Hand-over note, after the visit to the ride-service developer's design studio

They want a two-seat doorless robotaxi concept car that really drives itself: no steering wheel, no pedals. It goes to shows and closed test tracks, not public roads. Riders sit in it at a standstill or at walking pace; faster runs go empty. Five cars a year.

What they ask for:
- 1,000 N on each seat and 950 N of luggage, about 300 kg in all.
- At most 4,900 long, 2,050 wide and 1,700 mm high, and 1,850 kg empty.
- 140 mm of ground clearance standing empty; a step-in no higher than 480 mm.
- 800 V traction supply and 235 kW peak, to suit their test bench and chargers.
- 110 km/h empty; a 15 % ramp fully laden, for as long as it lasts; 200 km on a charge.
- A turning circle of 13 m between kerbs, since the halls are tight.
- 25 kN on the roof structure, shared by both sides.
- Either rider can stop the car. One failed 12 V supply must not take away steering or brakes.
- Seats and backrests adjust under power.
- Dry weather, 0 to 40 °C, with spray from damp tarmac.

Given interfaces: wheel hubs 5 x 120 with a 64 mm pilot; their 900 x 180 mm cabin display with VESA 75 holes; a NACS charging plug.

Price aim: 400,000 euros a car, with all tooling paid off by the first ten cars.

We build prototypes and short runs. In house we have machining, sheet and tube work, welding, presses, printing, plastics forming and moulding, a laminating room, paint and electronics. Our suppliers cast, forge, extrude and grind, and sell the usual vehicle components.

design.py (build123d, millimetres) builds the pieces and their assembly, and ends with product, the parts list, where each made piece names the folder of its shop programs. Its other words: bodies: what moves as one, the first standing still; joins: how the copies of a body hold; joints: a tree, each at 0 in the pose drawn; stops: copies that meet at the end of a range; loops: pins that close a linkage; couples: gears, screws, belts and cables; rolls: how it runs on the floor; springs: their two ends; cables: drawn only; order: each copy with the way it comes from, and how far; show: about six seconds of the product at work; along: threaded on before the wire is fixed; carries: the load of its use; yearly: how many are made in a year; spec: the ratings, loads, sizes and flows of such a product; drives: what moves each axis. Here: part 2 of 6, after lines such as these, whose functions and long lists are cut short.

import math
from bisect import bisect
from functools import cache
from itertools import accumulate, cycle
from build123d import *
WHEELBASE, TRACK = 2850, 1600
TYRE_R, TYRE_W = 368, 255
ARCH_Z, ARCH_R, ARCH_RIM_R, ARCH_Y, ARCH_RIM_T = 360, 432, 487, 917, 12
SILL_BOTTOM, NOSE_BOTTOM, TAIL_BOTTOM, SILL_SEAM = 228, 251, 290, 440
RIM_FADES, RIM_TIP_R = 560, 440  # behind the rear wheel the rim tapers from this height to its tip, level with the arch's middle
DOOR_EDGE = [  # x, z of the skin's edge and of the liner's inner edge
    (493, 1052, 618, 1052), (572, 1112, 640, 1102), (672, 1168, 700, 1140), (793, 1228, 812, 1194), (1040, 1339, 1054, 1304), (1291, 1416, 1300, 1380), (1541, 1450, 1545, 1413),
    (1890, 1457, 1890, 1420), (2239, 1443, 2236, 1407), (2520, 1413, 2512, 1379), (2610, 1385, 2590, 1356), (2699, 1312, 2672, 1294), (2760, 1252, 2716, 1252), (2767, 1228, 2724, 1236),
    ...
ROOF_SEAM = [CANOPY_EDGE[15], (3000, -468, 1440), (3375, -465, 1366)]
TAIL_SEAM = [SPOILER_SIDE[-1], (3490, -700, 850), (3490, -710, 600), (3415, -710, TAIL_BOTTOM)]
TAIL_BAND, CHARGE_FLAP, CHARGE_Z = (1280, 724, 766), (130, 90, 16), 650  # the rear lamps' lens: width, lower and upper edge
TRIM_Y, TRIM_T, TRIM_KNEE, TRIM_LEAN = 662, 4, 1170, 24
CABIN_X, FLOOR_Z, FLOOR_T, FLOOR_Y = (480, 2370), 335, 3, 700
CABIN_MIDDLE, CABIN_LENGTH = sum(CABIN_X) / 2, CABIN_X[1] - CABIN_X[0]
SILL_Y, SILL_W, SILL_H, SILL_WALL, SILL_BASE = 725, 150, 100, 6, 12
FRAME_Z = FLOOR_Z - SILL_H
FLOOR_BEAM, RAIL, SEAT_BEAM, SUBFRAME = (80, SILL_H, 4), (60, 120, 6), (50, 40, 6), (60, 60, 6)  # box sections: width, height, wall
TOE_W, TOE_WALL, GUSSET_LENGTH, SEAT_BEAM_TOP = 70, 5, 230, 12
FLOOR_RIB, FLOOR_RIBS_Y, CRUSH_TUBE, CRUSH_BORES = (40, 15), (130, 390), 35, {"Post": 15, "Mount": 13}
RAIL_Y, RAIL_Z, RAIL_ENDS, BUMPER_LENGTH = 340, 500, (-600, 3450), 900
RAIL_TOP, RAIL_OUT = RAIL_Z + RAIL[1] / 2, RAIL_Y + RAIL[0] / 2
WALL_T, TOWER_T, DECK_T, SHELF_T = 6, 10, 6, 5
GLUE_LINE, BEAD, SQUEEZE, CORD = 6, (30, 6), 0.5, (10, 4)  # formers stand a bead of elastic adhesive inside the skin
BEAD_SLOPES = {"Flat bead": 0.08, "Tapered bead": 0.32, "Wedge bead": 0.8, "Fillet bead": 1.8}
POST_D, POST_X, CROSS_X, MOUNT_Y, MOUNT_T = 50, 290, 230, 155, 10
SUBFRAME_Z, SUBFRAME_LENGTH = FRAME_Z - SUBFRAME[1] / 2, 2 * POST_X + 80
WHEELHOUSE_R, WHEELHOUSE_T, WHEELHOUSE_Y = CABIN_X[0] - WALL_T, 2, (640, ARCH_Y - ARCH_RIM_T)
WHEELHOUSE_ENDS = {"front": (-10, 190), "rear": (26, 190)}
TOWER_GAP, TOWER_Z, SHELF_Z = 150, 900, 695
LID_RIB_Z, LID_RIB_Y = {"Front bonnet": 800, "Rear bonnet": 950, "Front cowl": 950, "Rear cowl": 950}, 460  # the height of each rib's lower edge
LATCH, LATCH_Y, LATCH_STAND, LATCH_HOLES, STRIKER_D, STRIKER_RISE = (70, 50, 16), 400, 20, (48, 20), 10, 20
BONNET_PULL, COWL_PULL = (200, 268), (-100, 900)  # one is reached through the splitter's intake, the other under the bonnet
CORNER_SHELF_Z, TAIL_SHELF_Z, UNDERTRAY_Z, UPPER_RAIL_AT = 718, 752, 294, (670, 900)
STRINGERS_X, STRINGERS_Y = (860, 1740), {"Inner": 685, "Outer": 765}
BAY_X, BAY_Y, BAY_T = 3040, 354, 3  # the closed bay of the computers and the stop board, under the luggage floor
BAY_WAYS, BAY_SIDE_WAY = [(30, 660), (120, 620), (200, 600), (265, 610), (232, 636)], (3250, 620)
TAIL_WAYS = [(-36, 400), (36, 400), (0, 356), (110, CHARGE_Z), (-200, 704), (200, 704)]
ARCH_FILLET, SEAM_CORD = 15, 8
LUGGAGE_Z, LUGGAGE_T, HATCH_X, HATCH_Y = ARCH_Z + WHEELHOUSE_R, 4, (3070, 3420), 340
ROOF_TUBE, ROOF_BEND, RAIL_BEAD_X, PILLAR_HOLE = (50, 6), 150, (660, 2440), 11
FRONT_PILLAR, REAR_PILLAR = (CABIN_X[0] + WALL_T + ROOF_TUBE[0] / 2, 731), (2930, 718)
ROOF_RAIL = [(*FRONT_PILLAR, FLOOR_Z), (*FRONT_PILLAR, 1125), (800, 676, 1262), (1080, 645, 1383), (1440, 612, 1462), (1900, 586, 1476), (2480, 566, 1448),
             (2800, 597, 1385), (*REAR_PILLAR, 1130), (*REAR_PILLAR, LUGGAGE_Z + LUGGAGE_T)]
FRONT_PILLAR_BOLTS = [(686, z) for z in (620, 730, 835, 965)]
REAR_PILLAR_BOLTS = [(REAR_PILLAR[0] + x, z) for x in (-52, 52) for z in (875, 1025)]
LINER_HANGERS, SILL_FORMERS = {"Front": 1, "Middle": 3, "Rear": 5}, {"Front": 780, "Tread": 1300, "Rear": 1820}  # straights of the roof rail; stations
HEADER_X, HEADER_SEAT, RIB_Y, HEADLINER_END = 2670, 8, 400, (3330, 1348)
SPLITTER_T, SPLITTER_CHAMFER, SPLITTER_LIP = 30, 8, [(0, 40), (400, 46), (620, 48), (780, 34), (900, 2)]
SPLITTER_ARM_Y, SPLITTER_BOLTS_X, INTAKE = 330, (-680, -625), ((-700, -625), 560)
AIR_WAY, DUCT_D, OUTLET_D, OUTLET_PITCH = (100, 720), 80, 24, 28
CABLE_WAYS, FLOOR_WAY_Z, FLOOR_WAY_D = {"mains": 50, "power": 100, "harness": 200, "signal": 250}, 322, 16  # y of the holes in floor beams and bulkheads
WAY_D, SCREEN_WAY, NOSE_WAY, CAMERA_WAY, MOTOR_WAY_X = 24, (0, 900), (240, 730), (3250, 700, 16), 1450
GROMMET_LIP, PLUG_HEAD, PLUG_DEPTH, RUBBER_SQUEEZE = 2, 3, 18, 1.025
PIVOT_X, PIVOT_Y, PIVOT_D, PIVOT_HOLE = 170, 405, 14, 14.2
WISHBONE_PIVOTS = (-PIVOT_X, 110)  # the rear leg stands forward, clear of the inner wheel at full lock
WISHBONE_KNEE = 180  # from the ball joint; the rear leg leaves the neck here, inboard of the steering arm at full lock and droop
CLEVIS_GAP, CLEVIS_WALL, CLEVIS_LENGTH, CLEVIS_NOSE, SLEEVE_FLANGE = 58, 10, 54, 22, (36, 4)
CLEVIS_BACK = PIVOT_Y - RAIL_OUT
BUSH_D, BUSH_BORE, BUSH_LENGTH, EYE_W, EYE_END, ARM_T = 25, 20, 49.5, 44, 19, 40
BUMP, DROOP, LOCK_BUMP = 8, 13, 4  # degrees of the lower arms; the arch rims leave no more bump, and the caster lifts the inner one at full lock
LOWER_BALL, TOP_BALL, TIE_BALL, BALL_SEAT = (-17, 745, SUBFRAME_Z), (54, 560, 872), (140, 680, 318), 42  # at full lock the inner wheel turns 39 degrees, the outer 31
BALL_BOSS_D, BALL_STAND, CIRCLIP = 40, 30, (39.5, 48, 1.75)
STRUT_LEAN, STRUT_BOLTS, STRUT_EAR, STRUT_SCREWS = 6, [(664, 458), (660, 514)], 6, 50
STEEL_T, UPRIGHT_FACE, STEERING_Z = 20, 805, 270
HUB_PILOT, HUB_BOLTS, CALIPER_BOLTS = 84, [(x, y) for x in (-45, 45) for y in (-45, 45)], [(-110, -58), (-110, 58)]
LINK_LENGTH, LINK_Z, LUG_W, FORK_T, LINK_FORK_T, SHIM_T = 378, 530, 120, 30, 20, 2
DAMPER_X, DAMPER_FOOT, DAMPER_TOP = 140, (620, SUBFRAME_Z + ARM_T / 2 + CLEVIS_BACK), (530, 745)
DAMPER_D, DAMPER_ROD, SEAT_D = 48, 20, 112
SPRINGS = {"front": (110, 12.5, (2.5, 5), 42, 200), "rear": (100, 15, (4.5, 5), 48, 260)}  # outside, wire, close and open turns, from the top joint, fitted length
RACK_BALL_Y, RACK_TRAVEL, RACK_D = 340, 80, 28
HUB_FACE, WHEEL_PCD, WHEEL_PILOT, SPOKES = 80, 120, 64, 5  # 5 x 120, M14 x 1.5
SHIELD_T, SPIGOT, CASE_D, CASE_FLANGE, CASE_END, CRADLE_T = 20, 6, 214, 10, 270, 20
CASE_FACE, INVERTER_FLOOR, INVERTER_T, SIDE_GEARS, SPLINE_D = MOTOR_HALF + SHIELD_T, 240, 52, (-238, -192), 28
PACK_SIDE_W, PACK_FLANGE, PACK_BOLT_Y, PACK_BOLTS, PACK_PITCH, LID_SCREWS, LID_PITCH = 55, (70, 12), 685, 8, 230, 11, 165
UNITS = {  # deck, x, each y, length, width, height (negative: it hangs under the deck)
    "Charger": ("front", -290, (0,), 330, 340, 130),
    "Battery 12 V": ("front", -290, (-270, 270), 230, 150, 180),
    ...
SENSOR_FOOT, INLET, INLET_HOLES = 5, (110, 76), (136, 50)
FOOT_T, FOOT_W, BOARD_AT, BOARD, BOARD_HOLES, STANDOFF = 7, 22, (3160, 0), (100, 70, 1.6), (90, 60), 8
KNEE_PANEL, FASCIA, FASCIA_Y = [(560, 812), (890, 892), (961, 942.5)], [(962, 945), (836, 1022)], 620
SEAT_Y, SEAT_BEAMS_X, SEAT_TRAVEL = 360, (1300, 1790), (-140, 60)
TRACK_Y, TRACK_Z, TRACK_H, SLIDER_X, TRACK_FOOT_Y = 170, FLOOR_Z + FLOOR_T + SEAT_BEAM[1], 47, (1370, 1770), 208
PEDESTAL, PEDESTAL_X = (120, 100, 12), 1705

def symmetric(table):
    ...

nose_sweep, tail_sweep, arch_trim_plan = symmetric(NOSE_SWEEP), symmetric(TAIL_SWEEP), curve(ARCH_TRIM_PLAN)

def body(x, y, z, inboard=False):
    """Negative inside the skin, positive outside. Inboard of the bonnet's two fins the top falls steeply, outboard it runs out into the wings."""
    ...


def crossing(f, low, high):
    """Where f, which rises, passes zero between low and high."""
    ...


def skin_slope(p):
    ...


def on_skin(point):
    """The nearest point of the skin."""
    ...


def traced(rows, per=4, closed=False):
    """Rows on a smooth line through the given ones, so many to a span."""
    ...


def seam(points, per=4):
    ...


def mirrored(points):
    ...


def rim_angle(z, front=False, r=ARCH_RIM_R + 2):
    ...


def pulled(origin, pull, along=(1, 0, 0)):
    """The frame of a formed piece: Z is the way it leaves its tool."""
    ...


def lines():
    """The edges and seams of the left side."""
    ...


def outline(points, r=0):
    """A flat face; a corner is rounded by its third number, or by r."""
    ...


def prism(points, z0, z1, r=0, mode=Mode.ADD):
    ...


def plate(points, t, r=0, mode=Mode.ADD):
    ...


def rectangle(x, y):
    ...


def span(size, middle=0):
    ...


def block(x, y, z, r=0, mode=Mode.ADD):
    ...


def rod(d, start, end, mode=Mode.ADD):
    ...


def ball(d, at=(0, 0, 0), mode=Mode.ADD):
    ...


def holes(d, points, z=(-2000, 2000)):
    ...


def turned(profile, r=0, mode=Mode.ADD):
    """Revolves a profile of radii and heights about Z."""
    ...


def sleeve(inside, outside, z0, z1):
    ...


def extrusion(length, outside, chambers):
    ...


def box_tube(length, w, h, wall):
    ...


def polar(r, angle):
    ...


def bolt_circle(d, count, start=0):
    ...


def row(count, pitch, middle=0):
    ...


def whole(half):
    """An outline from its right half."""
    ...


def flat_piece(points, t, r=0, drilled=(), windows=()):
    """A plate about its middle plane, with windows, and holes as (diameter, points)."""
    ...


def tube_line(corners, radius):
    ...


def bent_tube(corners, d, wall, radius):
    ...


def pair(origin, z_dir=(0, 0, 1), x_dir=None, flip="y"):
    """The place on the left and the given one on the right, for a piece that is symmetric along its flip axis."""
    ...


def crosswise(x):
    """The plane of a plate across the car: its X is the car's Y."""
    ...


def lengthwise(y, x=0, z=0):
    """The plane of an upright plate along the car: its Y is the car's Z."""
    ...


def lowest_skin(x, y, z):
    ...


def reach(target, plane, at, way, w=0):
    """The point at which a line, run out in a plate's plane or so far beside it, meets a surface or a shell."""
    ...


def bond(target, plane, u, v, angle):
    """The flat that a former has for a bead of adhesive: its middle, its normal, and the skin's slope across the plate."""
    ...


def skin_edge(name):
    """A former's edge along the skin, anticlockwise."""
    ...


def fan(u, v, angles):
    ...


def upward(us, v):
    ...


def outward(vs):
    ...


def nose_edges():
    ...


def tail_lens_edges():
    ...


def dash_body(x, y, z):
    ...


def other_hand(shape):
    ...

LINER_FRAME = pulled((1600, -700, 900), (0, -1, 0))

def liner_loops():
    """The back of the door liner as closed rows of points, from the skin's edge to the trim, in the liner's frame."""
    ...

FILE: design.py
# ---------------------------------------------------------------- frame
FLOOR_WAYS = [(MOTOR_WAY_X, -SEAT_Y), (MOTOR_WAY_X, SEAT_Y), (PEDESTAL_X, 0)]


def cable_holes():
    return [(FLOOR_WAY_D, [(side * y, FLOOR_WAY_Z) for y in CABLE_WAYS.values() for side in (-1, 1)])]


def sill_section():
    chamber = (SILL_W - 3 * SILL_WALL) / 2
    return rectangle(span(SILL_W), (0, SILL_H)), [rectangle(span(chamber, y), (SILL_BASE, SILL_H - SILL_WALL)) for y in row(2, chamber + SILL_WALL)]


@cache
def make_sill():
    with BuildPart() as piece:
        extrusion(CABIN_LENGTH, *sill_section())
        holes(10, [(x, PACK_BOLT_Y - SILL_Y) for x in row(PACK_BOLTS, PACK_PITCH)], (0, SILL_BASE))
    return piece.part


@cache
def make_floor_beam():
    with BuildPart() as piece:
        box_tube(2 * SILL_Y - SILL_W, *FLOOR_BEAM)
        for d, centres in cable_holes():
            for y, z in centres:
                rod(d, *((y, w, z - FRAME_Z - SILL_H / 2) for w in span(FLOOR_BEAM[0])), mode=Mode.SUBTRACT)
    return piece.part


@cache
def make_floor():
    return flat_piece(rectangle(span(CABIN_LENGTH), span(2 * FLOOR_Y)), FLOOR_T, drilled=[(WAY_D, [(x - CABIN_MIDDLE, y) for x, y in FLOOR_WAYS])])


@cache
def plain_tube(length, section):
    with BuildPart() as piece:
        box_tube(length, *section)
    return piece.part


TRIM_FOOT, GUSSET_Y = FLOOR_Z + FLOOR_T, TRIM_Y - TRIM_T - TOWER_T / 2
TOE_H = RAIL_TOP - TRIM_FOOT


def toe_beam_section():
    """Its top and its web lie in line with the rails' flanges."""
    web, inside = TOE_H - RAIL[1], span(TOE_W - 2 * TOE_WALL)
    return rectangle(span(TOE_W), (0, TOE_H)), [rectangle(inside, z) for z in ((TOE_WALL, web), (web + TOE_WALL, TOE_H - TOE_WALL))]


@cache
def make_toe_beam():
    """Takes the rails' bending as torsion, out to the gussets on the sills."""
    with BuildPart() as piece:
        extrusion(2 * GUSSET_Y - TOWER_T, *toe_beam_section())
    return piece.part


@cache
def make_gusset():
    return flat_piece([(0, 0), (GUSSET_LENGTH, 0), (GUSSET_LENGTH, 20, 10), (TOE_W, TOE_H), (0, TOE_H)], TOWER_T)


FLOOR_RIB_X = (CABIN_X[0] + FLOOR_BEAM[0], SEAT_BEAMS_X[0] + SEAT_BEAM[0] / 2)


@cache
def make_floor_rib():
    with BuildPart() as piece:
        block(span(FLOOR_RIB_X[1] - FLOOR_RIB_X[0]), span(FLOOR_RIB[0]), span(FLOOR_RIB[1]))
    return piece.part


BRACE_LENGTH, BRACE_AT = 2 * (RAIL_Y - WALL_T) - RAIL[0], (WHEELBASE + DAMPER_X, LUGGAGE_Z - SUBFRAME[1] / 2)


def make_damper_brace():
    return plain_tube(BRACE_LENGTH, SUBFRAME)


@cache
def make_brace_cap():
    """Shuts the brace against the wheel's spray"""
    return flat_piece(rectangle(span(CLEVIS_GAP + 2 * TOWER_T), span(SUBFRAME[1])), WALL_T)


def make_rail():
    return plain_tube(CABIN_X[0] - WALL_T - RAIL_ENDS[0], RAIL)


def make_bumper_beam():
    return plain_tube(BUMPER_LENGTH, RAIL)


def seat_beam_section():
    w, h, wall = SEAT_BEAM
    return rectangle(span(w), span(h)), [rectangle(span(w - 2 * wall), (wall - h / 2, h / 2 - SEAT_BEAM_TOP))]


@cache
def make_seat_beam():
    with BuildPart() as piece:
        extrusion(2 * (TRIM_Y - TRIM_T), *seat_beam_section())
        holes(8, [(seat + y, 0) for seat in (-SEAT_Y, SEAT_Y) for y in (-TRACK_FOOT_Y, TRACK_FOOT_Y)], (0, SEAT_BEAM[1]))
    return piece.part


@cache
def make_post():
    with BuildPart() as piece:
        rod(POST_D, (0, 0, 0), (0, 0, RAIL_Z - RAIL[1] / 2 - FRAME_Z))
        holes(14, [(0, 0)], (0, 40))
    return piece.part


FRONT_WALL, REAR_WALL = crosswise(CABIN_X[0] - WALL_T / 2), crosswise(CABIN_X[1] + WALL_T / 2)
NOSE_WALL, TAIL_WALL = crosswise(RAIL_ENDS[0] - WALL_T / 2), crosswise(RAIL_ENDS[1] + WALL_T / 2)
SHELF, CORNER_SHELF, TAIL_SHELF, LUGGAGE, UNDERTRAY = (Plane((0, 0, z + t / 2), x_dir=(0, 1, 0)) for z, t in (  # their Y points forward
    (SHELF_Z, SHELF_T), (CORNER_SHELF_Z, SHELF_T), (TAIL_SHELF_Z, SHELF_T), (LUGGAGE_Z, LUGGAGE_T), (UNDERTRAY_Z, TRIM_T)))
TOWERS = [crosswise(x) for x in row(2, TOWER_GAP + TOWER_T, TOP_BALL[0])]
TOWER_FACES = span(TOWER_GAP + 2 * TOWER_T, TOP_BALL[0])
LATCH_FACES = dict(zip(LID_RIB_Z, zip((RAIL_ENDS[0], *TOWER_FACES, CABIN_X[0] - WALL_T), (1, -1, 1, -1))))  # where each rib's latches stand, and which way they look
LID_PLANES = {at: crosswise(x + way * (LATCH_STAND + WALL_T / 2)) for at, (x, way) in LATCH_FACES.items()}
LATCH_SCREWS = {at: [(u, z + STRIKER_RISE - LATCH_HOLES[1]) for y in span(2 * LATCH_Y) for u in span(LATCH_HOLES[0], y)] for at, z in LID_RIB_Z.items()}
QUARTER_WALL_Y = REAR_PILLAR[1] - ROOF_TUBE[0] / 2 - WALL_T  # its outer face

HEADER_STRAIGHT = next((Vector(a), Vector(b)) for a, b in zip(ROOF_RAIL, ROOF_RAIL[1:]) if a[0] < HEADER_X < b[0])
HEADER_RAIL = (run := HEADER_STRAIGHT[1] - HEADER_STRAIGHT[0]) * ((HEADER_X - HEADER_STRAIGHT[0].X) / run.X) + HEADER_STRAIGHT[0]
HEADER = pulled((HEADER_X, 0, HEADER_RAIL.Z), (run.X, 0, run.Z), (0, 1, 0))  # square to the rails in side view
HEADER_FOOT = HEADER.from_local_coords((0, HEADER_SEAT, WALL_T / 2))
DASH_SIDE = lengthwise(FASCIA_Y + WALL_T / 2)
UPPER_TRIM = Plane((0, TRIM_Y - TRIM_T / 2, TRIM_KNEE + TRIM_T / 2 * math.sin(math.radians(TRIM_LEAN))), x_dir=(1, 0, 0), z_dir=(0, *polar(-1, TRIM_LEAN)))


def hanger_plane(straight):
    """Square to a straight of the right roof rail, in its middle; X points outward."""
    a, b = map(Vector, ROOF_RAIL[straight:straight + 2])
    return pulled((a + b) / 2, b - a, (0, 1, 0))


def liner_back():
    edges = [Edge.make_spline(mirrored([LINER_FRAME.from_local_coords(p) for p in loop]), periodic=True, parameters=list(range(len(loop) + 1))) for loop in liner_loops()]
    return Compound([Face.make_surface_from_curves(a, b) for a, b in zip(edges, edges[1:])])


LINER_BACK, HANGER_PLANES = liner_back(), {at: hanger_plane(straight) for at, straight in LINER_HANGERS.items()}
FORMER_EDGES = {  # former, its plane and thickness, the surface, rays (u, v, angle) on the right, and the panels that have a short bead at some of them
    "front side": ("Front bulkhead", FRONT_WALL, WALL_T, lowest_skin, outward(range(500, 851, 35)), {4: "Wing", 8: "Wing"}),
    "cowl": ("Front bulkhead", FRONT_WALL, WALL_T, dash_body, upward(range(640, -1, -80), 900), {}),
    "rear side": ("Rear bulkhead", REAR_WALL, WALL_T, lowest_skin, outward(range(500, 781, 35)), {4: "Quarter", 7: "Quarter"}),
    "nose side": ("Nose former", NOSE_WALL, WALL_T, lowest_skin, outward(range(270, 670, 22)), {}),
    "nose top": ("Nose former", NOSE_WALL, WALL_T, lowest_skin, [(0, 675, 0)] + fan(300, 675, range(11, 90, 6)) + upward(range(280, -1, -70), 675), {}),
    "tail": ("Tail former", TAIL_WALL, WALL_T, lowest_skin, outward(range(310, 820, 42)), {7: "Quarter", 11: "Quarter"}),
    "shelf": ("Lamp shelf", SHELF, SHELF_T, lowest_skin, upward([690, 660, 620, *range(570, 0, -50), 0], WALL_T - RAIL_ENDS[0] - 60), {9: "Lamp lens", 12: "Lamp lens"}),
    "corner": ("Corner shelf", CORNER_SHELF, SHELF_T, lowest_skin, outward(range(-RAIL_ENDS[0], 400, -30)), {}),
    "tail shelf": ("Tail shelf", TAIL_SHELF, SHELF_T, lowest_skin, [(u, -3400, -90) for u in range(630, -1, -45)], {}),
    "hem": ("Undertray", UNDERTRAY, TRIM_T, lowest_skin, [(u, -3300, -90) for u in range(630, -1, -45)], {}),
    "luggage back": ("Luggage floor", LUGGAGE, LUGGAGE_T, body, fan(400, -3200, range(-10, -91, -5)) + [(u, -3400, -90) for u in range(350, -1, -50)], {}),
    "luggage side": ("Luggage floor", LUGGAGE, LUGGAGE_T, lambda x, y, z: max(body(x, y, z), y - WHEELHOUSE_Y[1]), outward(range(-2420, -3201, -60)), {}),
    "header": ("Roof header", HEADER, WALL_T, lowest_skin, upward(range(550, -1, -25), HEADER_SEAT), {}),
    "rib": ("Roof rib", lengthwise(RIB_Y), WALL_T, lowest_skin, upward([HEADLINER_END[0], *range(3260, 2700, -80)], 1300), {1: "Roof", 3: "Roof", 5: "Roof"}),
    "dash": ("Dash bracket", DASH_SIDE, WALL_T, dash_body, upward(range(780, 479, -50), 900), {1: "Dash top", 4: "Dash top"}),
}
for tower, plane, under in zip(("Front", "Rear"), TOWERS, (lowest_skin, lambda *p: max(lowest_skin(*p), dash_body(*p)))):
    FORMER_EDGES[f"{tower} wing"] = (f"{tower} tower frame", plane, TOWER_T, lowest_skin, fan(720, 850, range(5, 80, 10)), {2: "Wing", 5: "Wing"})
    FORMER_EDGES[f"{tower} top"] = (f"{tower} tower frame", plane, TOWER_T, under, upward([700, 675, 650, 625, 600, 575, *range(525, -1, -75)], 850), {})
for at, plane in LID_PLANES.items():
    FORMER_EDGES[at] = (f"{at} rib", plane, WALL_T, dash_body if "cowl" in at else lowest_skin, upward([LID_RIB_Y, *range(400, -1, -80)], LID_RIB_Z[at]), {})
for at, plane in HANGER_PLANES.items():
    FORMER_EDGES[f"{at} hanger"] = (f"{at} liner hanger", plane, WALL_T, LINER_BACK, fan(0, 0, [-80]), {0: "Front liner" if at == "Front" else "Head liner"})
for at, y in STRINGERS_Y.items():
    FORMER_EDGES[f"{at} stringer"] = (f"{at} stringer", lengthwise(y), WALL_T, LINER_BACK, upward(range(STRINGERS_X[1], STRINGERS_X[0] - 1, -20), FLOOR_Z), {})
for at, x in SILL_FORMERS.items():
    FORMER_EDGES[f"{at} sill"] = (f"{at} sill former", crosswise(x), WALL_T, lowest_skin, outward((240, 270, 300, 324)), {3: "Sill cover"})
    if at != "Tread":
        FORMER_EDGES[f"{at} tread"] = (f"{at} sill former", crosswise(x), WALL_T, LINER_BACK, upward([FLOOR_Y + 30], FLOOR_Z), {0: f"{at} liner"})


def beads():
    """Every short bead, by its slope: its place, the former and the panel, and the side."""
    found = {name: [] for name in BEAD_SLOPES}
    for former, plane, _, target, rays, bonded in FORMER_EDGES.values():
        for k, skin in bonded.items():
            middle, normal, slope = bond(target, plane, *rays[k])
            places = pair(plane.from_local_coords((middle.real, middle.imag)), tuple(plane.x_dir * normal.real + plane.y_dir * normal.imag), tuple(plane.z_dir * math.copysign(1, slope)))
            kind = min(BEAD_SLOPES, key=lambda name: abs(BEAD_SLOPES[name] - abs(slope)))
            found[kind].extend((at, former, skin, side) for side, at in enumerate(places))
    a, b = map(Vector, ROOF_RAIL[-3:-1])  # the upper trim lies against the rail's last slope
    off, inward = [-UPPER_TRIM.to_local_coords(p).Z - (TRIM_T + ROOF_TUBE[0]) / 2 - GLUE_LINE for p in (a, b)], UPPER_TRIM.z_dir
    places = pair(a + (b - a) * (off[0] / (off[0] - off[1])) + inward * ROOF_TUBE[0] / 2, tuple(inward), tuple(inward.cross(b - a)))
    found["Flat bead"] += [(at, "Roof rail", "Upper trim", side) for side, at in enumerate(places)]
    return found


BEADS = beads()


@cache
def make_bead(name):
    """Fills the glue line on a former's flat; the gap opens toward +X."""
    (length, width), rise = BEAD, BEAD_SLOPES[name] * BEAD[1] / 2
    with BuildPart() as piece:
        extrude(Plane.XZ * outline([(-width / 2, -SQUEEZE), (width / 2, -SQUEEZE), (width / 2, GLUE_LINE + SQUEEZE + rise), (-width / 2, GLUE_LINE + SQUEEZE - rise)]), length / 2, both=True)
    return piece.part


@cache
def long_bead(name):
    """Runs the whole length of a former's edge, across the car if that reaches the centre plane."""
    _, plane, t, target, rays, _ = FORMER_EDGES[name]
    edge, ways = skin_edge(name), [complex(*polar(1, angle)) for *_, angle in rays]
    tops = {w: [reach(target, plane, complex(*p), way, w) + way * SQUEEZE for p, way in zip(edge, ways)] for w in span(t)}
    full = whole if abs(edge[-1][0]) < 0.01 else list
    with BuildPart() as piece:
        loft([Pos(0, 0, w) * outline(full([(p.real, p.imag) for p in top]) + full(edge)[::-1]) for w, top in tops.items()], ruled=True)
    return piece.part


def poured(sections):
    """A cord of adhesive through a row of flat sections."""
    with BuildPart() as piece:
        loft([Face(Wire.make_polygon(corners)) for corners in sections])
    return piece.part


def meets(surface, start, way):
    return start + way * (crossing(lambda s: surface(*(start + way * s)), -20, 120) + SQUEEZE)


def cord_lines():
    """The seams that have a cord of adhesive behind them; those on the left, and those across the tail."""
    lamp_top, lamp_bottom = lines()["lamp_top"], lines()["lamp_bottom"]
    top, _, bottom, _ = tail_lens_edges()
    return {"lens": [on_skin(lamp_bottom[0] + (0, -3, 0)), *lamp_bottom[1:]], "brow": lamp_top[5:], "nose": nose_edges()[1][1:-1], "roof": seam(ROOF_SEAM, 8)[3:-1],
            "tail": [p for p in seam(TAIL_SEAM, 8)[:-1] if p.Z < TAIL_BAND[1]], "upper band": top, "lower band": bottom}


@cache
def seam_cord(name):
    """Laid along the back of one panel's edge; the next panel is set on it."""
    line, sections = cord_lines()[name], []
    for before, p, after in zip(line[:1] + line, line, line[1:] + line[-1:]):
        out = skin_slope(p).normalized()
        a, b = (meets(body, p + out.cross(after - before).normalized() * off, out) for off in span(CORD[0]))
        sections.append([a, b, b - out * CORD[1], a - out * CORD[1]])
    return poured(sections)


def arch_trim_back(x, y, z):
    return arch_trim_plan(x) - y


@cache
def rail_bead(surface):
    """Runs along the right roof rail, and bonds the arch's skin or its trim to it."""
    line, sections, (width, _) = tube_line(ROOF_RAIL, ROOF_BEND), [], CORD
    for p, along in ((line @ (k / 80), line % (k / 80)) for k in range(80)):
        if RAIL_BEAD_X[0] < p.X < RAIL_BEAD_X[1]:
            side = along.cross(on_skin(p) - p if surface is body else Vector(0, -1, 0)).normalized()
            way = side.cross(along)
            a, b = (p + side * off + way * math.sqrt(ROOF_TUBE[0] ** 2 - width ** 2) / 2 for off in span(width))
            sections.append([a, b, meets(surface, b, way), meets(surface, a, way)])
    return poured(sections)


@cache
def make_front_bulkhead():
    half = [(800, FRAME_Z), (880, FRAME_Z + 20), (880, 460), *skin_edge("front side"), (752, 870), (752, 1000), (660, 1000), *skin_edge("cowl")]
    return flat_piece(whole(half), WALL_T, drilled=[*cable_holes(), (WAY_D, [SCREEN_WAY]), (DUCT_D + 4, whole([AIR_WAY])),
                                                    (PILLAR_HOLE, whole(FRONT_PILLAR_BOLTS)), (5, LATCH_SCREWS["Rear cowl"])])


@cache
def make_rear_bulkhead():
    side = skin_edge("rear side")
    return flat_piece(whole([(800, FRAME_Z), (880, FRAME_Z + 20), (880, 460), *side, (side[-1][0] - 5, LUGGAGE_Z)]), WALL_T, drilled=cable_holes())


@cache
def make_nose_former():
    edge = skin_edge("nose side") + skin_edge("nose top")
    return flat_piece(whole([(edge[0][0], NOSE_BOTTOM - 1), *edge]), WALL_T, windows=[[(*p, 20) for p in rectangle(span(560), (285, 425))]],
                      drilled=[(WAY_D, [(y, NOSE_WAY[1]) for y in span(2 * NOSE_WAY[0])]), (5, LATCH_SCREWS["Front bonnet"]), (8, [BONNET_PULL])])


@cache
def lid_rib(at):
    """The bonnet and the cowl cover are each bonded to two of these, and lift off with them once their latches are released."""
    return flat_piece(whole([(LID_RIB_Y, LID_RIB_Z[at]), *skin_edge(at)]), WALL_T, drilled=[(8, whole([(LATCH_Y, LID_RIB_Z[at] + STRIKER_RISE)]))])


LATCH_FEET = [(x, -LATCH_HOLES[1]) for x in span(LATCH_HOLES[0])]


@cache
def make_latch():
    """About its striker, which drops into the slot; the claw inside is left off"""
    (width, height, t), r = LATCH, STRIKER_D / 2 + 0.05
    with BuildPart() as piece:
        block(span(width), (15 - height, 15), (0, t), 6)
        prism([(-r, -r, r - 0.1), (r, -r, r - 0.1), (r, 6), (r + 5, 15), (-r - 5, 15), (-r, 6)], 3, t, mode=Mode.SUBTRACT)
        holes(10, LATCH_FEET, (FOOT_T, t))
        holes(5.5, LATCH_FEET)
    return piece.part


@cache
def make_striker():
    with BuildPart() as piece:
        rod(STRIKER_D, (0, 0, 3.1), (0, 0, LATCH[2] + 1))
        prism(hexagon(13), LATCH[2] + 1, LATCH_STAND)
        rod(8, (0, 0, LATCH_STAND), (0, 0, LATCH_STAND + WALL_T))
    return piece.part


@cache
def make_release_pull():
    with BuildPart() as piece:
        turned([(0, -TOWER_T), (4, -TOWER_T), (4, 0), (3, 0), (3, 18), (10, 20), (10, 26, 3), (0, 26)])
        prism(hexagon(13), 0, 5)
    return piece.part


@cache
def make_splitter_arm():
    wall, front, low = RAIL_ENDS[0] - WALL_T, SPLITTER_BOLTS_X[0] - 16, NOSE_BOTTOM - 1
    with BuildPart() as piece:
        plate([(front, low), (wall, low), (wall, low + 150), (front, low + 30, 10)], CRADLE_T)
        for x in SPLITTER_BOLTS_X:
            rod(8, (x, low, 0), (x, low + 22, 0), mode=Mode.SUBTRACT)
    return piece.part


INLET_FEET = [(x, y) for x in span(INLET_HOLES[0]) for y in span(INLET_HOLES[1])]


@cache
def make_tail_former():
    edge = skin_edge("tail")
    return flat_piece(whole([(edge[0][0] - 25, UNDERTRAY_Z + TRIM_T), *edge, (edge[-1][0] - 5, LUGGAGE_Z)]), WALL_T, drilled=[(WAY_D, TAIL_WAYS), (5, [(y, z + CHARGE_Z) for y, z in INLET_FEET])])


def shelf_holes(shelf):
    return [(4, [(at.position.Y, -at.position.X) for at in sensor_screws([shelf]) if shelf != "corner" or at.position.Y > 0])]


@cache
def make_lamp_shelf():
    return flat_piece(whole([(700, WALL_T - RAIL_ENDS[0]), *skin_edge("shelf")]), SHELF_T, drilled=shelf_holes("nose"))


@cache
def make_corner_shelf():
    """Carries the sensors that look to the side."""
    edge = skin_edge("corner")
    return flat_piece([(600, edge[0][1]), *edge, (800, edge[-1][1], 20), (600, edge[0][1] - 40, 20)], SHELF_T, drilled=shelf_holes("corner"))


@cache
def make_tail_shelf():
    edge = skin_edge("tail shelf")
    return flat_piece(whole([(edge[0][0], -RAIL_ENDS[1] - WALL_T), *edge]), SHELF_T, drilled=shelf_holes("tail"))


@cache
def tower_frame(tower):
    """Spans the rails in front of or behind the struts, and lies on both wheelhouses."""
    plane, inner = FORMER_EDGES[f"{tower} top"][1], RAIL_Y - RAIL[0] / 2
    seat = ARCH_Z + math.sqrt(WHEELHOUSE_R ** 2 - (abs(plane.origin.X) - TOWER_T / 2) ** 2)
    half = [(inner - 90, 850, 60), (inner, 740, 60), (inner, RAIL_TOP), (RAIL_OUT, RAIL_TOP), (490, seat, 40), (890, seat), *skin_edge(f"{tower} wing"), *skin_edge(f"{tower} top")]
    return flat_piece(whole(half), TOWER_T, drilled=[(5, LATCH_SCREWS["Rear bonnet"])] if tower == "Front" else [(5, LATCH_SCREWS["Front cowl"]), (8, [COWL_PULL])])


def make_upper_rail():
    """Leads the pillar's thrust on from the bulkhead into the strut's tower."""
    return plain_tube(CABIN_X[0] - WALL_T - TOWER_FACES[1], SUBFRAME)


@cache
def make_strut_plate():
    return flat_piece(rectangle(span(TOWER_GAP), span(160)), TOWER_T, drilled=[(9, bolt_circle(2 * STRUT_SCREWS, 3, 90)), (40, [(0, 0)])])


@cache
def make_damper_cheek():
    y, z = DAMPER_TOP
    inner = RAIL_Y - RAIL[0] / 2
    return flat_piece([(inner, RAIL_TOP), (RAIL_OUT, RAIL_TOP), (y - 85, z - 22, 30), (y + 26, z - 22, 12), (y + 45, LUGGAGE_Z), (inner, LUGGAGE_Z)], TOWER_T, drilled=[(PIVOT_HOLE, [DAMPER_TOP])])


HATCH_SCREWS = [(x, y) for x in (HATCH_X[0] - 12, HATCH_X[1] + 12) for y in span(2 * HATCH_Y - 80)]


@cache
def make_luggage_floor():
    edge = skin_edge("luggage side") + skin_edge("luggage back")
    hatch = [(*p, 20) for p in rectangle(span(2 * HATCH_Y), (-HATCH_X[1], -HATCH_X[0]))]
    return flat_piece(whole([(edge[0][0] - 5, -CABIN_X[1]), *edge]), LUGGAGE_T, windows=[hatch], drilled=[(4, [(y, -x) for x, y in HATCH_SCREWS]), (CAMERA_WAY[2], [(y, -CAMERA_WAY[0]) for y in span(2 * CAMERA_WAY[1])])])

@cache
def make_hatch_cover():
    """The bay breathes the cabin's air through its slots."""
    slots = [[(*p, 2.9) for p in rectangle(span(6, x), span(160, y))] for end in span(230, sum(HATCH_X) / 2) for x in row(5, 16, end) for y in UNITS["Computer"][2]]
    return flat_piece(rectangle((HATCH_X[0] - 26, HATCH_X[1] + 26), span(2 * HATCH_Y + 40)), TRIM_T, 20, [(4.5, HATCH_SCREWS)], slots)


BAY_Z = (RAIL_TOP + DECK_T, LUGGAGE_Z)


@cache
def make_bay_front():
    return flat_piece(rectangle(span(2 * BAY_Y), BAY_Z), BAY_T, drilled=[(WAY_D, whole(BAY_WAYS))])


@cache
def make_bay_side():
    return flat_piece(rectangle((BAY_X, RAIL_ENDS[1]), BAY_Z), BAY_T, drilled=[(WAY_D, [BAY_SIDE_WAY])])


def arc_band(inner, outer, start, end):
    ends = [[Vector(polar(r, angle)) for angle in (start, (start + end) / 2, end)] for r in (inner, outer)]
    return Face(Wire([Edge.make_three_point_arc(*ends[0]), Edge.make_line(ends[0][2], ends[1][2]), Edge.make_three_point_arc(*ends[1][::-1]), Edge.make_line(ends[1][0], ends[0][0])]))


@cache
def wheelhouse(end):
    with BuildPart() as piece:
        extrude(arc_band(WHEELHOUSE_R - WHEELHOUSE_T, WHEELHOUSE_R, *WHEELHOUSE_ENDS[end]), (WHEELHOUSE_Y[1] - WHEELHOUSE_Y[0]) / 2, both=True)
    return piece.part


@cache
def arch_fillet(end):
    """Adhesive in the corner between a wheelhouse and its arch rim."""
    r, (start, stop) = WHEELHOUSE_R - WHEELHOUSE_T, WHEELHOUSE_ENDS[end]
    with BuildPart() as piece:
        revolve(Rot(0, 0, start) * (Plane.XZ * outline([(r, 0), (r, ARCH_FILLET), (r - ARCH_FILLET, 0)])), Axis.Z, stop - start)
    return piece.part


@cache
def make_seam_bead_left():
    """A cord of adhesive behind the whole edge of the opening, between the skin and the liners."""
    sections = []
    for edge, (_, _, x, z) in zip(lines()["door"], traced(DOOR_EDGE, 2, closed=True)):
        away = Vector(edge.X - x, 0, edge.Z - z).normalized()
        near, far = (Vector(p.X, -crossing(lambda y: body(p.X, y, p.Z), 300, 1000) - SQUEEZE, p.Z) for p in (edge + away * u for u in (0.5, SEAM_CORD)))
        sections.append([near, far, far + (0, SEAM_CORD, 0), edge - away * 1.5 + (0, SEAM_CORD, 0), edge - away * 1.5 + (0, 2, 0)])
    loops = [Edge.make_spline([*loop], periodic=True, parameters=list(range(len(loop) + 1))) for loop in zip(*sections)]
    with BuildPart() as piece:
        add(Solid(Shell([Face.make_surface_from_curves(a, b) for a, b in zip(loops, loops[1:] + loops[:1])])).fix())
    return piece.part


@cache
def arch_rim(front_z, rear_z, tapered=False):
    """The flat rim of a wheel arch, cut level at both ends."""
    with BuildPart() as piece:
        sleeve(2 * ARCH_R, 2 * ARCH_RIM_R, *span(ARCH_RIM_T))
        far = ARCH_RIM_R + 10
        plate([(-far, front_z - ARCH_Z), (0, front_z - ARCH_Z), (0, -far), (-far, -far)], ARCH_RIM_T, mode=Mode.SUBTRACT)
        plate([(far, rear_z - ARCH_Z), (0, rear_z - ARCH_Z), (0, -far), (far, -far)], ARCH_RIM_T, mode=Mode.SUBTRACT)
        if tapered:
            arc = [polar(RIM_TIP_R + (ARCH_RIM_R - RIM_TIP_R) * share, rim_angle(RIM_FADES) * share) for share in (0, 0.5, 1)]
            back = Wire.make_polygon([arc[-1], (far, arc[-1][1]), (far, 0), arc[0]], close=False)
            extrude(Face(Wire([Edge.make_three_point_arc(*arc), *back.edges()])), ARCH_RIM_T / 2, both=True, mode=Mode.SUBTRACT)
    return piece.part


def make_front_arch_rim():
    return arch_rim(NOSE_BOTTOM - 1 - SPLITTER_T, SILL_BOTTOM)


def make_rear_arch_rim():
    return arch_rim(SILL_BOTTOM, ARCH_Z, tapered=True)


@cache
def make_roof_rail_right():
    with BuildPart() as piece:
        bent_tube(ROOF_RAIL, *ROOF_TUBE, ROOF_BEND)
    return piece.part


@cache
def make_roof_rail_left():
    return other_hand(make_roof_rail_right())


@cache
def make_front_pillar_plate():
    """Welded along the roof rail's front leg, and bolted to the bulkhead; the leg itself stands on the sill."""
    (y, low), (_, high) = FRONT_PILLAR_BOLTS[::3]
    return flat_piece(rectangle((y - 18, FRONT_PILLAR[1] + 15), (low - 20, high + 20)), WALL_T, 8, [(PILLAR_HOLE, FRONT_PILLAR_BOLTS)])


@cache
def make_rear_pillar_plate():
    (front, low), (rear, high) = REAR_PILLAR_BOLTS[::3]
    return flat_piece(rectangle((front - 20, rear + 20), (low - 20, high + 20)), WALL_T, 8, [(PILLAR_HOLE, REAR_PILLAR_BOLTS)])


WALL_FOOT, WALL_TOP = LUGGAGE_Z + LUGGAGE_T, 1060


@cache
def make_quarter_wall():
    """Stands on the luggage floor behind the trim, and takes the roof rail's rear leg."""
    half = [(470, WALL_FOOT), (470, WALL_FOOT + 30, 20), (140, WALL_TOP, 40)]
    return flat_piece([(x + REAR_PILLAR[0], *rest) for x, *rest in whole(half)], TOWER_T, drilled=[(PILLAR_HOLE, REAR_PILLAR_BOLTS)])


@cache
def make_wall_rib():
    y = QUARTER_WALL_Y
    return flat_piece([(y, WALL_FOOT), (y + 180, WALL_FOOT), (y + 180, WALL_FOOT + 20, 10), (y + 24, WALL_TOP - 10, 10), (y, WALL_TOP - 10)], TOWER_T)


@cache
def liner_hanger(at):
    """Hangs under the roof rail, and holds the liner over the opening."""
    r = ROOF_TUBE[0] / 2 + 0.05
    with BuildPart() as piece:
        plate([polar(r - 3, -45), polar(r - 3, -115), *skin_edge(f"{at} hanger")], WALL_T)
        holes(2 * r, [(0, 0)])
    return piece.part


@cache
def sill_former(at):
    """Stands on the sill behind the sill cover; those at the ends of the tread carry a liner too."""
    outer = SILL_Y + SILL_W / 2
    top = [] if at == "Tread" else [(outer, FLOOR_Z + 6), (FLOOR_Y + 55, FLOOR_Z + 12), *skin_edge(f"{at} tread"), (FLOOR_Y + 4, FLOOR_Z)]
    return flat_piece([(outer, FRAME_Z), *skin_edge(f"{at} sill"), *top, (outer, FLOOR_Z)], WALL_T)


@cache
def stringer(at):
    """Two run under each tread, and carry a rider's foot."""
    foot = TRIM_FOOT if STRINGERS_Y[at] < FLOOR_Y else FLOOR_Z
    return flat_piece([*((x, foot) for x in STRINGERS_X), *skin_edge(f"{at} stringer")], WALL_T)


@cache
def make_roof_header():
    """With a saddle for each roof rail."""
    y, r = HEADER_RAIL.Y, ROOF_TUBE[0] / 2 + 0.35
    half = [(y - 110, HEADER_SEAT, 60), (y - 36, -10, 10), (y - 10, -10), (y - 10, r - 1), *skin_edge("header")]
    return flat_piece(whole(half), WALL_T, drilled=[(2 * r, whole([(y, 0)]))])


HEADLINER = pulled(HEADER_FOOT, (HEADER_FOOT.Z - HEADLINER_END[1], 0, HEADLINER_END[0] - HEADER_FOOT.X))


@cache
def make_roof_rib():
    top = skin_edge("rib")
    corner = HEADER_FOOT + HEADER.y_dir * (top[-1][1] - HEADER_FOOT.Z)
    return flat_piece([(HEADER_FOOT.X, HEADER_FOOT.Z), HEADLINER_END, *top, (corner.X, corner.Z)], WALL_T)


@cache
def make_headliner():
    length = math.dist((HEADLINER.origin.X, HEADLINER.origin.Z), HEADLINER_END)
    return flat_piece([(0, -548), (length, -500), (length, 500), (0, 548)], TRIM_T, 20)


def splitter_edge():
    lip = symmetric(SPLITTER_LIP)
    rear = -ARCH_RIM_R - 4
    return [(crossing(lambda x: -body(x, y, NOSE_BOTTOM + 170), -900, rear) - lip(y), y) for y in range(-880, 881, 80)], rear


@cache
def make_splitter():
    front, rear = splitter_edge()
    with BuildPart() as piece:
        with BuildSketch():
            with BuildLine():
                Spline(*front)
                Polyline(front[-1], (rear + 18, 903), (rear + 30, 903), (rear + 30, -903), (rear + 18, -903), front[0])
            make_face()
        extrude(amount=SPLITTER_T)
        chamfer(piece.edges().group_by(Axis.Z)[-1], SPLITTER_CHAMFER)
        block(INTAKE[0], span(INTAKE[1]), (0, SPLITTER_T), 20, Mode.SUBTRACT)  # the radiator's air
        holes(9, [(x, y) for x in SPLITTER_BOLTS_X for y in span(2 * SPLITTER_ARM_Y)])
    return piece.part


@cache
def make_undertray():
    edge = skin_edge("hem")
    return flat_piece(whole([(edge[0][0], -3200, 30), *edge]), TRIM_T)


# ---------------------------------------------------------------- standard parts
HEXAGONS = {8: (13, 8.1, 17), 10: (16, 9.2, 21.8), 12: (18, 11.5, 26), 14: (21, 12.8, 29.9), 20: (30, 17.1, 42.8)}  # across flats, head, flange
NUT_HEIGHTS = {10: 11.4, 14: 15.9, 20: 22.4}
SOCKET_HEADS = {3: (5.5, 2.5), 4: (7, 3), 5: (8.5, 4), 6: (10, 5), 8: (13, 6)}  # head, key


def hexagon(across_flats):
    return bolt_circle(across_flats / math.cos(math.pi / 6), 6)


@cache
def make_bolt(d, length):
    with BuildPart() as piece:
        prism(hexagon(HEXAGONS[d][0]), 0, HEXAGONS[d][1])
        rod(HEXAGONS[d][2], (0, 0, 0), (0, 0, d / 6))
        rod(d, (0, 0, 0), (0, 0, -length))
    return piece.part


@cache
def make_screw(d, length):
    head, key = SOCKET_HEADS[d]
    with BuildPart() as piece:
        turned([(0, -length), (d / 2, -length), (d / 2, 0), (head / 2, 0), (head / 2, d), (0, d)])
        prism(hexagon(key), d / 2, d, mode=Mode.SUBTRACT)
    return piece.part


@cache
def make_set_screw(d, length):
    with BuildPart() as piece:
        rod(d, (0, 0, 0), (0, 0, -length))
        prism(hexagon(d / 2), -d / 2, 0, mode=Mode.SUBTRACT)
    return piece.part


@cache
def make_nut(d):
    with BuildPart() as piece:
        prism(hexagon(HEXAGONS[d][0]), 0, NUT_HEIGHTS[d])
        rod(HEXAGONS[d][2], (0, 0, 0), (0, 0, d / 6))
        holes(d, [(0, 0)])
    return piece.part


@cache
def make_ring(inside, outside, length):
    """A bush, seal, pad or bearing ring, about its middle."""
    with BuildPart() as piece:
        sleeve(inside, outside, *span(length))
    return piece.part


def make_bush():
    return make_ring(BUSH_BORE, BUSH_D + 0.08, BUSH_LENGTH)


@cache
def pivot_sleeve(gap):
    """Two meet in each pivot and the bush turns on them. Their flanges spread the bolt's 75 kN over the cheeks, at 90 MPa."""
    (flange, t), bore, r = SLEEVE_FLANGE, PIVOT_D / 2 + 0.05, BUSH_BORE / 2 - 0.03
    with BuildPart() as piece:
        turned([(bore, -gap / 2), (r, -gap / 2), (r, -t), (flange / 2, -t), (flange / 2, 0), (bore, 0)])
    return piece.part


def bearing_ring(size, outer):
    bore, d, width = size
    middle = (bore + d) / 2
    return make_ring(middle + 0.04, d + 0.015, width) if outer else make_ring(bore - 0.015, middle - 0.04, width)


@cache
def grommet(hole, bore, length):
    """Lines a hole for its whole length, with a lip on each face; about its middle. The skin that seals round its leads is left off"""
    r, lip, end = hole * RUBBER_SQUEEZE / 2, hole / 2 + 1.5, length / 2
    half = [(r, end), (lip, end), (hole / 2, end + GROMMET_LIP), (bore / 2, end + GROMMET_LIP)]
    with BuildPart() as piece:
        turned(half + [(x, -z) for x, z in half[::-1]])
    return piece.part


@cache
def tube_plug(section):
    """Shuts a box section, whose end lies at its origin."""
    w, h, wall = section
    inside = [size - 2 * wall + (w - 2 * wall) * (RUBBER_SQUEEZE - 1) for size in (w, h)]
    with BuildPart() as piece:
        block(span(w), span(h), (0, PLUG_HEAD), 2)
        block(*map(span, inside), (-PLUG_DEPTH, 0), 3)
        block(*(span(size - 10) for size in inside), (-PLUG_DEPTH, 0), 2, Mode.SUBTRACT)
    return piece.part


# ---------------------------------------------------------------- subframes, arms and uprights
@cache
def make_subframe_side():
    with BuildPart() as piece:
        box_tube(SUBFRAME_LENGTH, *SUBFRAME)
        holes(CRUSH_TUBE, [(-POST_X, 0), (POST_X, 0)])
    return piece.part


@cache
def make_subframe_cross():
    with BuildPart() as piece:
        box_tube(2 * RAIL_Y - SUBFRAME[0], *SUBFRAME)
        holes(CRUSH_TUBE, [(-MOUNT_Y, 0), (MOUNT_Y, 0)])
    return piece.part


def crush_tube(at):
    """Welded through a subframe's box section, so that the bolt clamps solid metal."""
    return make_ring(CRUSH_BORES[at], CRUSH_TUBE, SUBFRAME[1])


def cross_hole(d, y, x):
    rod(d, (x[0], y, 0), (x[1], y, 0), mode=Mode.SUBTRACT)


def clevis_section():
    inside, outside = CLEVIS_GAP / 2, CLEVIS_GAP / 2 + CLEVIS_WALL
    return whole([(outside, -CLEVIS_BACK), (outside, CLEVIS_NOSE), (inside, CLEVIS_NOSE), (inside, CLEVIS_WALL - CLEVIS_BACK)])


@cache
def make_clevis():
    with BuildPart() as piece:
        plate(clevis_section(), CLEVIS_LENGTH)
        cross_hole(PIVOT_HOLE, 0, span(CLEVIS_GAP + 2 * CLEVIS_WALL))
    return piece.part


EYE_IN, EYE_OUT = span(EYE_W, PIVOT_X)
FORK_IN = LUG_W / 2 + (CLEVIS_GAP - EYE_W) / 2
LINK_END = LINK_LENGTH + EYE_END


@cache
def make_wishbone():
    x, y = LOWER_BALL[0], LOWER_BALL[1] - PIVOT_Y
    (front_out, front_in), (rear_in, rear_out) = (span(EYE_W, at) for at in WISHBONE_PIVOTS)
    with BuildPart() as piece:
        plate([(rear_in, -EYE_END), (rear_out, -EYE_END), (rear_out, 40, 30), (x + 38, y - WISHBONE_KNEE, 60), (x + 33, y + 33, 30), (x - 33, y + 33, 30), (x - 42, y - 70, 100),
               (front_out, 40, 30), (front_out, -EYE_END), (front_in, -EYE_END), (front_in, 26, 20), (x - 55, y - WISHBONE_KNEE - 10, 20), (rear_in, 26, 20)], ARM_T)
        holes(BALL_SEAT, [(x, y)])
        cross_hole(BUSH_D, 0, (front_out, rear_out))
    return piece.part


@cache
def make_rear_arm():
    half = [(EYE_IN, 60, 30), (EYE_IN, -EYE_END), (EYE_OUT, -EYE_END), (EYE_OUT, 246, 30), (FORK_IN + FORK_T, 320, 30), (FORK_IN + FORK_T, LINK_END), (FORK_IN, LINK_END), (FORK_IN, 340, 12)]
    with BuildPart() as piece:
        plate(whole(half), ARM_T)
        plate(whole([(92, 104), (92, 240), (44, 296)]), ARM_T, 24, Mode.SUBTRACT)
        cross_hole(BUSH_D, 0, span(2 * EYE_OUT))
        cross_hole(PIVOT_HOLE, LINK_LENGTH, span(2 * EYE_OUT))
    return piece.part


@cache
def make_camber_link():
    gap, fork = CLEVIS_GAP / 2, CLEVIS_GAP / 2 + LINK_FORK_T
    half = [(EYE_W / 2, -EYE_END), (EYE_W / 2, 30, 20), (14, 60, 40), (14, 280, 40), (fork, 325, 30), (fork, LINK_END), (gap, LINK_END), (gap, 342, 12)]
    with BuildPart() as piece:
        plate(whole(half), ARM_T)
        cross_hole(BUSH_D, 0, span(EYE_W))
        cross_hole(PIVOT_HOLE, LINK_LENGTH, span(2 * fork))
    return piece.part


UPRIGHT_FOOT = STEERING_Z + STEEL_T - TYRE_R
CALIPER_LUGS = [(-128, 78, 14), (-128, 40, 12), (-104, 40, 11), (-104, -40, 11), (-128, -40, 12), (-128, UPRIGHT_FOOT, 14)]


def upright_holes(play=0):
    return [(HUB_PILOT + play, [(0, 0)]), (13, HUB_BOLTS + CALIPER_BOLTS)]


@cache
def make_front_upright():
    return flat_piece([(72, UPRIGHT_FOOT), (80, 60, 40), (76, 176, 10), (32, 176, 10), (-40, 78, 40), *CALIPER_LUGS], STEEL_T, drilled=upright_holes(play=1))


@cache
def make_steering_arm():
    (x, y, _), (tie_x, tie_y, _) = LOWER_BALL, TIE_BALL
    points = [(x - 30, y - 28, 20), (tie_x + 26, tie_y - 24, 20), (tie_x + 26, tie_y + 22, 20), (72, UPRIGHT_FACE + 8, 6), (-80, UPRIGHT_FACE + 8, 6), (-80, UPRIGHT_FACE - 28, 10)]
    return flat_piece(points, STEEL_T, drilled=[(14, [(tie_x, tie_y)])])


def make_ball_boss():
    return make_ring(PIVOT_D, BALL_BOSS_D, STEERING_Z - LOWER_BALL[2] - BALL_STAND)


@cache
def make_strut_arm():
    return flat_piece([(UPRIGHT_FACE - STEEL_T, 436), (UPRIGHT_FACE - STEEL_T, 536), (636, 536, 12), (642, 436, 12)], STEEL_T, drilled=[(14.5, STRUT_BOLTS)])


@cache
def make_rear_upright():
    low, high = SUBFRAME_Z - TYRE_R, LINK_Z - TYRE_R
    with BuildPart() as piece:
        plate([(-LUG_W / 2, low + 60, 20), (-LUG_W / 2, low - EYE_END), (LUG_W / 2, low - EYE_END), (LUG_W / 2, low + 40, 40), (76, -70, 40), (76, 66, 24), (EYE_W / 2, high - 44, 20),
               (EYE_W / 2, high + EYE_END), (-EYE_W / 2, high + EYE_END), (-EYE_W / 2, high - 44, 20), (-66, 78, 20), *CALIPER_LUGS], ARM_T)
        for d, centres in upright_holes():
            holes(d, centres)
        for y in (low, high):
            cross_hole(BUSH_D, y, span(LUG_W))
    return piece.part


@cache
def make_hub_shim():
    """Lies under the rear hub and its caliper. On the alignment rig it is ground to the wedge that sets toe and camber."""
    half = [(60, 60, 12), (-60, 60, 20), (-92, 78, 20), *CALIPER_LUGS[:3]]
    return flat_piece(half + [(x, -y, r) for x, y, r in half[::-1]], SHIM_T, drilled=upright_holes(play=1))


# ---------------------------------------------------------------- struts and dampers: Z up their axis from the top joint
STRUT = Plane(TOP_BALL, x_dir=(1, 0, 0), z_dir=(0, *polar(1, 90 + STRUT_LEAN)))
DAMPER = Plane((WHEELBASE + DAMPER_X, *DAMPER_TOP), x_dir=(1, 0, 0), z_dir=(0, DAMPER_TOP[0] - DAMPER_FOOT[0], DAMPER_TOP[1] - DAMPER_FOOT[1]))
DAMPER_LENGTH = math.dist(DAMPER_TOP, DAMPER_FOOT)
TUBES = {"front": (150, 440), "rear": (150, DAMPER_LENGTH - 30)}  # from the top joint to the ends of the damper's tube


def stroke(end, angle):
    """How far a damper opens as its arm rises by that angle."""
    def length(turn):
        pivot = complex(PIVOT_Y, SUBFRAME_Z)
        foot = pivot + (complex(*(LOWER_BALL[1:] if end == "front" else DAMPER_FOOT)) - pivot) * complex(*polar(1, turn))
        if end == "rear":
            return abs(foot - complex(*DAMPER_TOP))
        return math.sqrt(abs(foot - complex(*TOP_BALL[1:])) ** 2 - STRUT.to_local_coords(Vector(LOWER_BALL)).Y ** 2)
    return length(angle) - length(0)


def damper_eye(z):
    rod(2 * EYE_END, (-BUSH_LENGTH / 2, 0, z), (BUSH_LENGTH / 2, 0, z))
    rod(BUSH_BORE, (-BUSH_LENGTH / 2, 0, z), (BUSH_LENGTH / 2, 0, z), mode=Mode.SUBTRACT)


@cache
def damper_tube(end):
    (top, bottom), seat, r = TUBES[end], sum(SPRINGS[end][3:]), DAMPER_D / 2
    with BuildPart() as piece:
        turned([(0, -bottom), (r, -bottom), (r, -seat - 20), (SEAT_D / 2, -seat - 6), (SEAT_D / 2, -seat), (r, -seat), (r, -top), (DAMPER_ROD / 2 + 0.05, -top),
                (DAMPER_ROD / 2 + 0.05, -top - 20), (r - 4, -top - 20), (r - 4, 10 - bottom), (0, 10 - bottom)])
        if end == "rear":
            rod(28, (0, 0, -bottom), (0, 0, 12 - DAMPER_LENGTH))
            damper_eye(-DAMPER_LENGTH)
        else:
            bolts = [STRUT.to_local_coords(Vector(TOP_BALL[0], *p)) for p in STRUT_BOLTS]
            for x in row(2, STEEL_T + STRUT_EAR + 0.2):
                block(span(STRUT_EAR, x), (r - 4, bolts[0].Y + 24), (bolts[0].Z - 22, bolts[1].Z + 22))
            for p in bolts:
                rod(14.5, p - (30, 0, 0), p + (30, 0, 0), mode=Mode.SUBTRACT)
    return piece.part


@cache
def damper_rod(end):
    """With the spring's upper seat, the bump stop, and the piston, which is the rebound stop."""
    top, seat, r = TUBES[end][0], SPRINGS[end][3], DAMPER_ROD / 2
    buffer, piston = top + stroke(end, BUMP) - 0.05, top + 20 + stroke(end, -DROOP) + 0.05
    with BuildPart() as piece:
        turned([(0, -12), (r - 1, -12), (r - 1, 12 - seat), (SEAT_D / 2, 6 - seat), (SEAT_D / 2, -seat), (22, -seat), (18, -buffer), (r, -buffer), (r, -piston),
                (DAMPER_D / 2 - 4.05, -piston), (DAMPER_D / 2 - 4.05, -piston - 24), (0, -piston - 24)])
        ball(32) if end == "front" else damper_eye(0)
    return piece.part


@cache
def coil_spring(end):
    """Progressive: the empty car's weight shuts the close turns, and the open ones alone take the load and the bumps."""
    outside, wire, (close, wide), top, length = SPRINGS[end]
    r, foot, shut = (outside - wire) / 2, wire / 2 - top - length, close * (wire + 0.3)
    pitch = (length - wire - shut) / wide
    heights = [foot + min(k / 12, close) * shut / close + max(k / 12 - close, 0) * pitch for k in range(round(12 * (close + wide)) + 1)]
    sections = [Plane((*polar(r, 30 * k), z), x_dir=(*polar(1, 30 * k), 0), z_dir=(*polar(1, 30 * k + 90), 0)) * outline(bolt_circle(wire, 8)) for k, z in enumerate(heights)]
    with BuildPart() as piece:
        loft(sections)
    return piece.part


@cache
def make_top_mount():
    top = TOWER_Z - TOP_BALL[2]
    with BuildPart() as piece:
        turned([(0, top), (STRUT_SCREWS + 12, top), (STRUT_SCREWS + 12, top - 14), (30, top - 14), (25, -8), (0, -8)])
        ball(32.1, mode=Mode.SUBTRACT)
        holes(8, bolt_circle(2 * STRUT_SCREWS, 3, 90))
    return piece.part


# ---------------------------------------------------------------- ball joints and steering gear
BALL_D, BALL_SLEEVE, SLEEVE_FOOT = 34, 20, (26, 4)  # the foot's diameter and height
LOWER_SLEEVE, TIE_SLEEVE = (-BALL_STAND, BALL_STAND), (22, STEERING_Z + STEEL_T - TIE_BALL[2])  # under the bolt's head, and on the knuckle


@cache
def joint_ball(ends):
    """The spacer that seats on the knuckle has a conical foot."""
    (head, seat), (foot, height), r = ends, SLEEVE_FOOT, BALL_SLEEVE / 2
    way = math.copysign(1, seat)
    with BuildPart() as piece:
        ball(BALL_D)
        turned([(0, head), (r, head), (r, seat - way * height), (foot / 2, seat - way), (foot / 2, seat), (0, seat)])
        holes(PIVOT_HOLE, [(0, 0)])
    return piece.part


@cache
def make_ball_seat():
    """With a flange above the wishbone, and a circlip's groove below it."""
    r, face, groove, under = BALL_SEAT / 2 + 0.04, ARM_T / 2, CIRCLIP[0] / 2, -ARM_T / 2 - CIRCLIP[2] - 0.1
    with BuildPart() as piece:
        turned([(15, 0), (15, 8), (19.5, face + 2), (r + 2, face + 2), (r + 2, face), (r, face), (r, -face), (groove, -face), (groove, under), (r - 0.2, under), (r - 0.2, under - 2), (18, under - 2), (15, -8)])
        ball(BALL_D + 0.1, mode=Mode.SUBTRACT)
    return piece.part


@cache
def make_circlip():
    with BuildPart() as piece:
        extrude(arc_band(CIRCLIP[0] / 2, CIRCLIP[1] / 2, 8, 352), CIRCLIP[2] / 2, both=True)
    return piece.part


@cache
def make_tie_rod():
    length = TIE_BALL[1] - RACK_BALL_Y
    with BuildPart() as piece:
        rod(48, (0, 0, -8), (0, 0, 8))
        rod(14, (0, -20, 0), (0, -length, 0))
        rod(22, (0, -60, 0), (0, -130, 0))
        ball(30, (0, -length, 0))
        ball(BALL_D + 0.1, mode=Mode.SUBTRACT)
    return piece.part


RACK = Plane((TIE_BALL[0], 0, TIE_BALL[2]), x_dir=(1, 0, 0), z_dir=(0, 1, 0))  # Z along the rack, Y down
RACK_FEET = [(CROSS_X - TIE_BALL[0], TIE_BALL[2] - FRAME_Z - MOUNT_T, y) for y in (-MOUNT_Y, MOUNT_Y)]
RACK_SOCKET = RACK_BALL_Y - 22


@cache
def make_rack_housing():
    end = RACK_SOCKET - RACK_TRAVEL - 0.05
    bellows = [(30 if k % 2 else 21, end - 8 * k) for k in range(10)]
    with BuildPart() as piece:
        turned([(0, end), *bellows, *((r, -z) for r, z in bellows[::-1]), (0, -end)])
        prism([(45, 45), (-140, 28), (-140, -72), (45, -45)], -20, 20, 40)  # ball nut and belt
        for side in (-1, 1):
            rod(84, (-90, -22, 20 * side), (-90, -22, 170 * side))  # the two motors
        for x, y, z in RACK_FEET:
            prism([(0, -20), (x + 24, y - 36, 10), (x + 24, y), (x - 24, y), (0, 26)], *span(40, z))
            rod(12, (x, y, z), (x, y - 30, z), mode=Mode.SUBTRACT)
        holes(RACK_D + 0.1, [(0, 0)])
    return piece.part


@cache
def make_rack_bar():
    half = [(RACK_D / 2, RACK_SOCKET), (22, RACK_SOCKET), (22, RACK_BALL_Y + 7), (0, RACK_BALL_Y + 7)]
    with BuildPart() as piece:
        turned(half + [(r, -z) for r, z in half[::-1]])
        for z in (-RACK_BALL_Y, RACK_BALL_Y):
            ball(30.1, (0, 0, z), Mode.SUBTRACT)
    return piece.part


# ---------------------------------------------------------------- hubs and brakes: Z outward from the tyre's middle
HUB_SEAT, HUB_FLANGE_T, SPINDLE_FLANGE = UPRIGHT_FACE - TRACK / 2, 15, (HUB_FACE - 22, HUB_FACE - 8)
WHEEL_BOLTS = bolt_circle(WHEEL_PCD, SPOKES, 180 / SPOKES)


def spline(d):
    return bolt_circle(d, 8)


@cache
def make_hub_ring():
    with BuildPart() as piece:
        sleeve(60, HUB_PILOT - 0.1, HUB_SEAT - STEEL_T, HUB_SEAT)
        block(span(120), span(120), (HUB_SEAT, HUB_SEAT + HUB_FLANGE_T), 15)
        sleeve(60, 92, HUB_SEAT, SPINDLE_FLANGE[0] - 0.1)
        holes(60, [(0, 0)])
        holes(12, HUB_BOLTS)
    return piece.part


@cache
def make_hub_spindle():
    back, (low, high) = HUB_SEAT - STEEL_T - 0.1, SPINDLE_FLANGE
    with BuildPart() as piece:
        turned([(0, back - 6), (35, back - 6), (35, back), (29.95, back), (29.95, low), (75, low), (75, high), (WHEEL_PILOT / 2 - 0.05, high),
                (WHEEL_PILOT / 2 - 0.05, HUB_FACE + 8), (25, HUB_FACE + 8), (25, low + 6), (0, low + 6)])
        prism(spline(SPLINE_D + 0.1), back - 6, low + 6, mode=Mode.SUBTRACT)
        holes(14, WHEEL_BOLTS)
    return piece.part
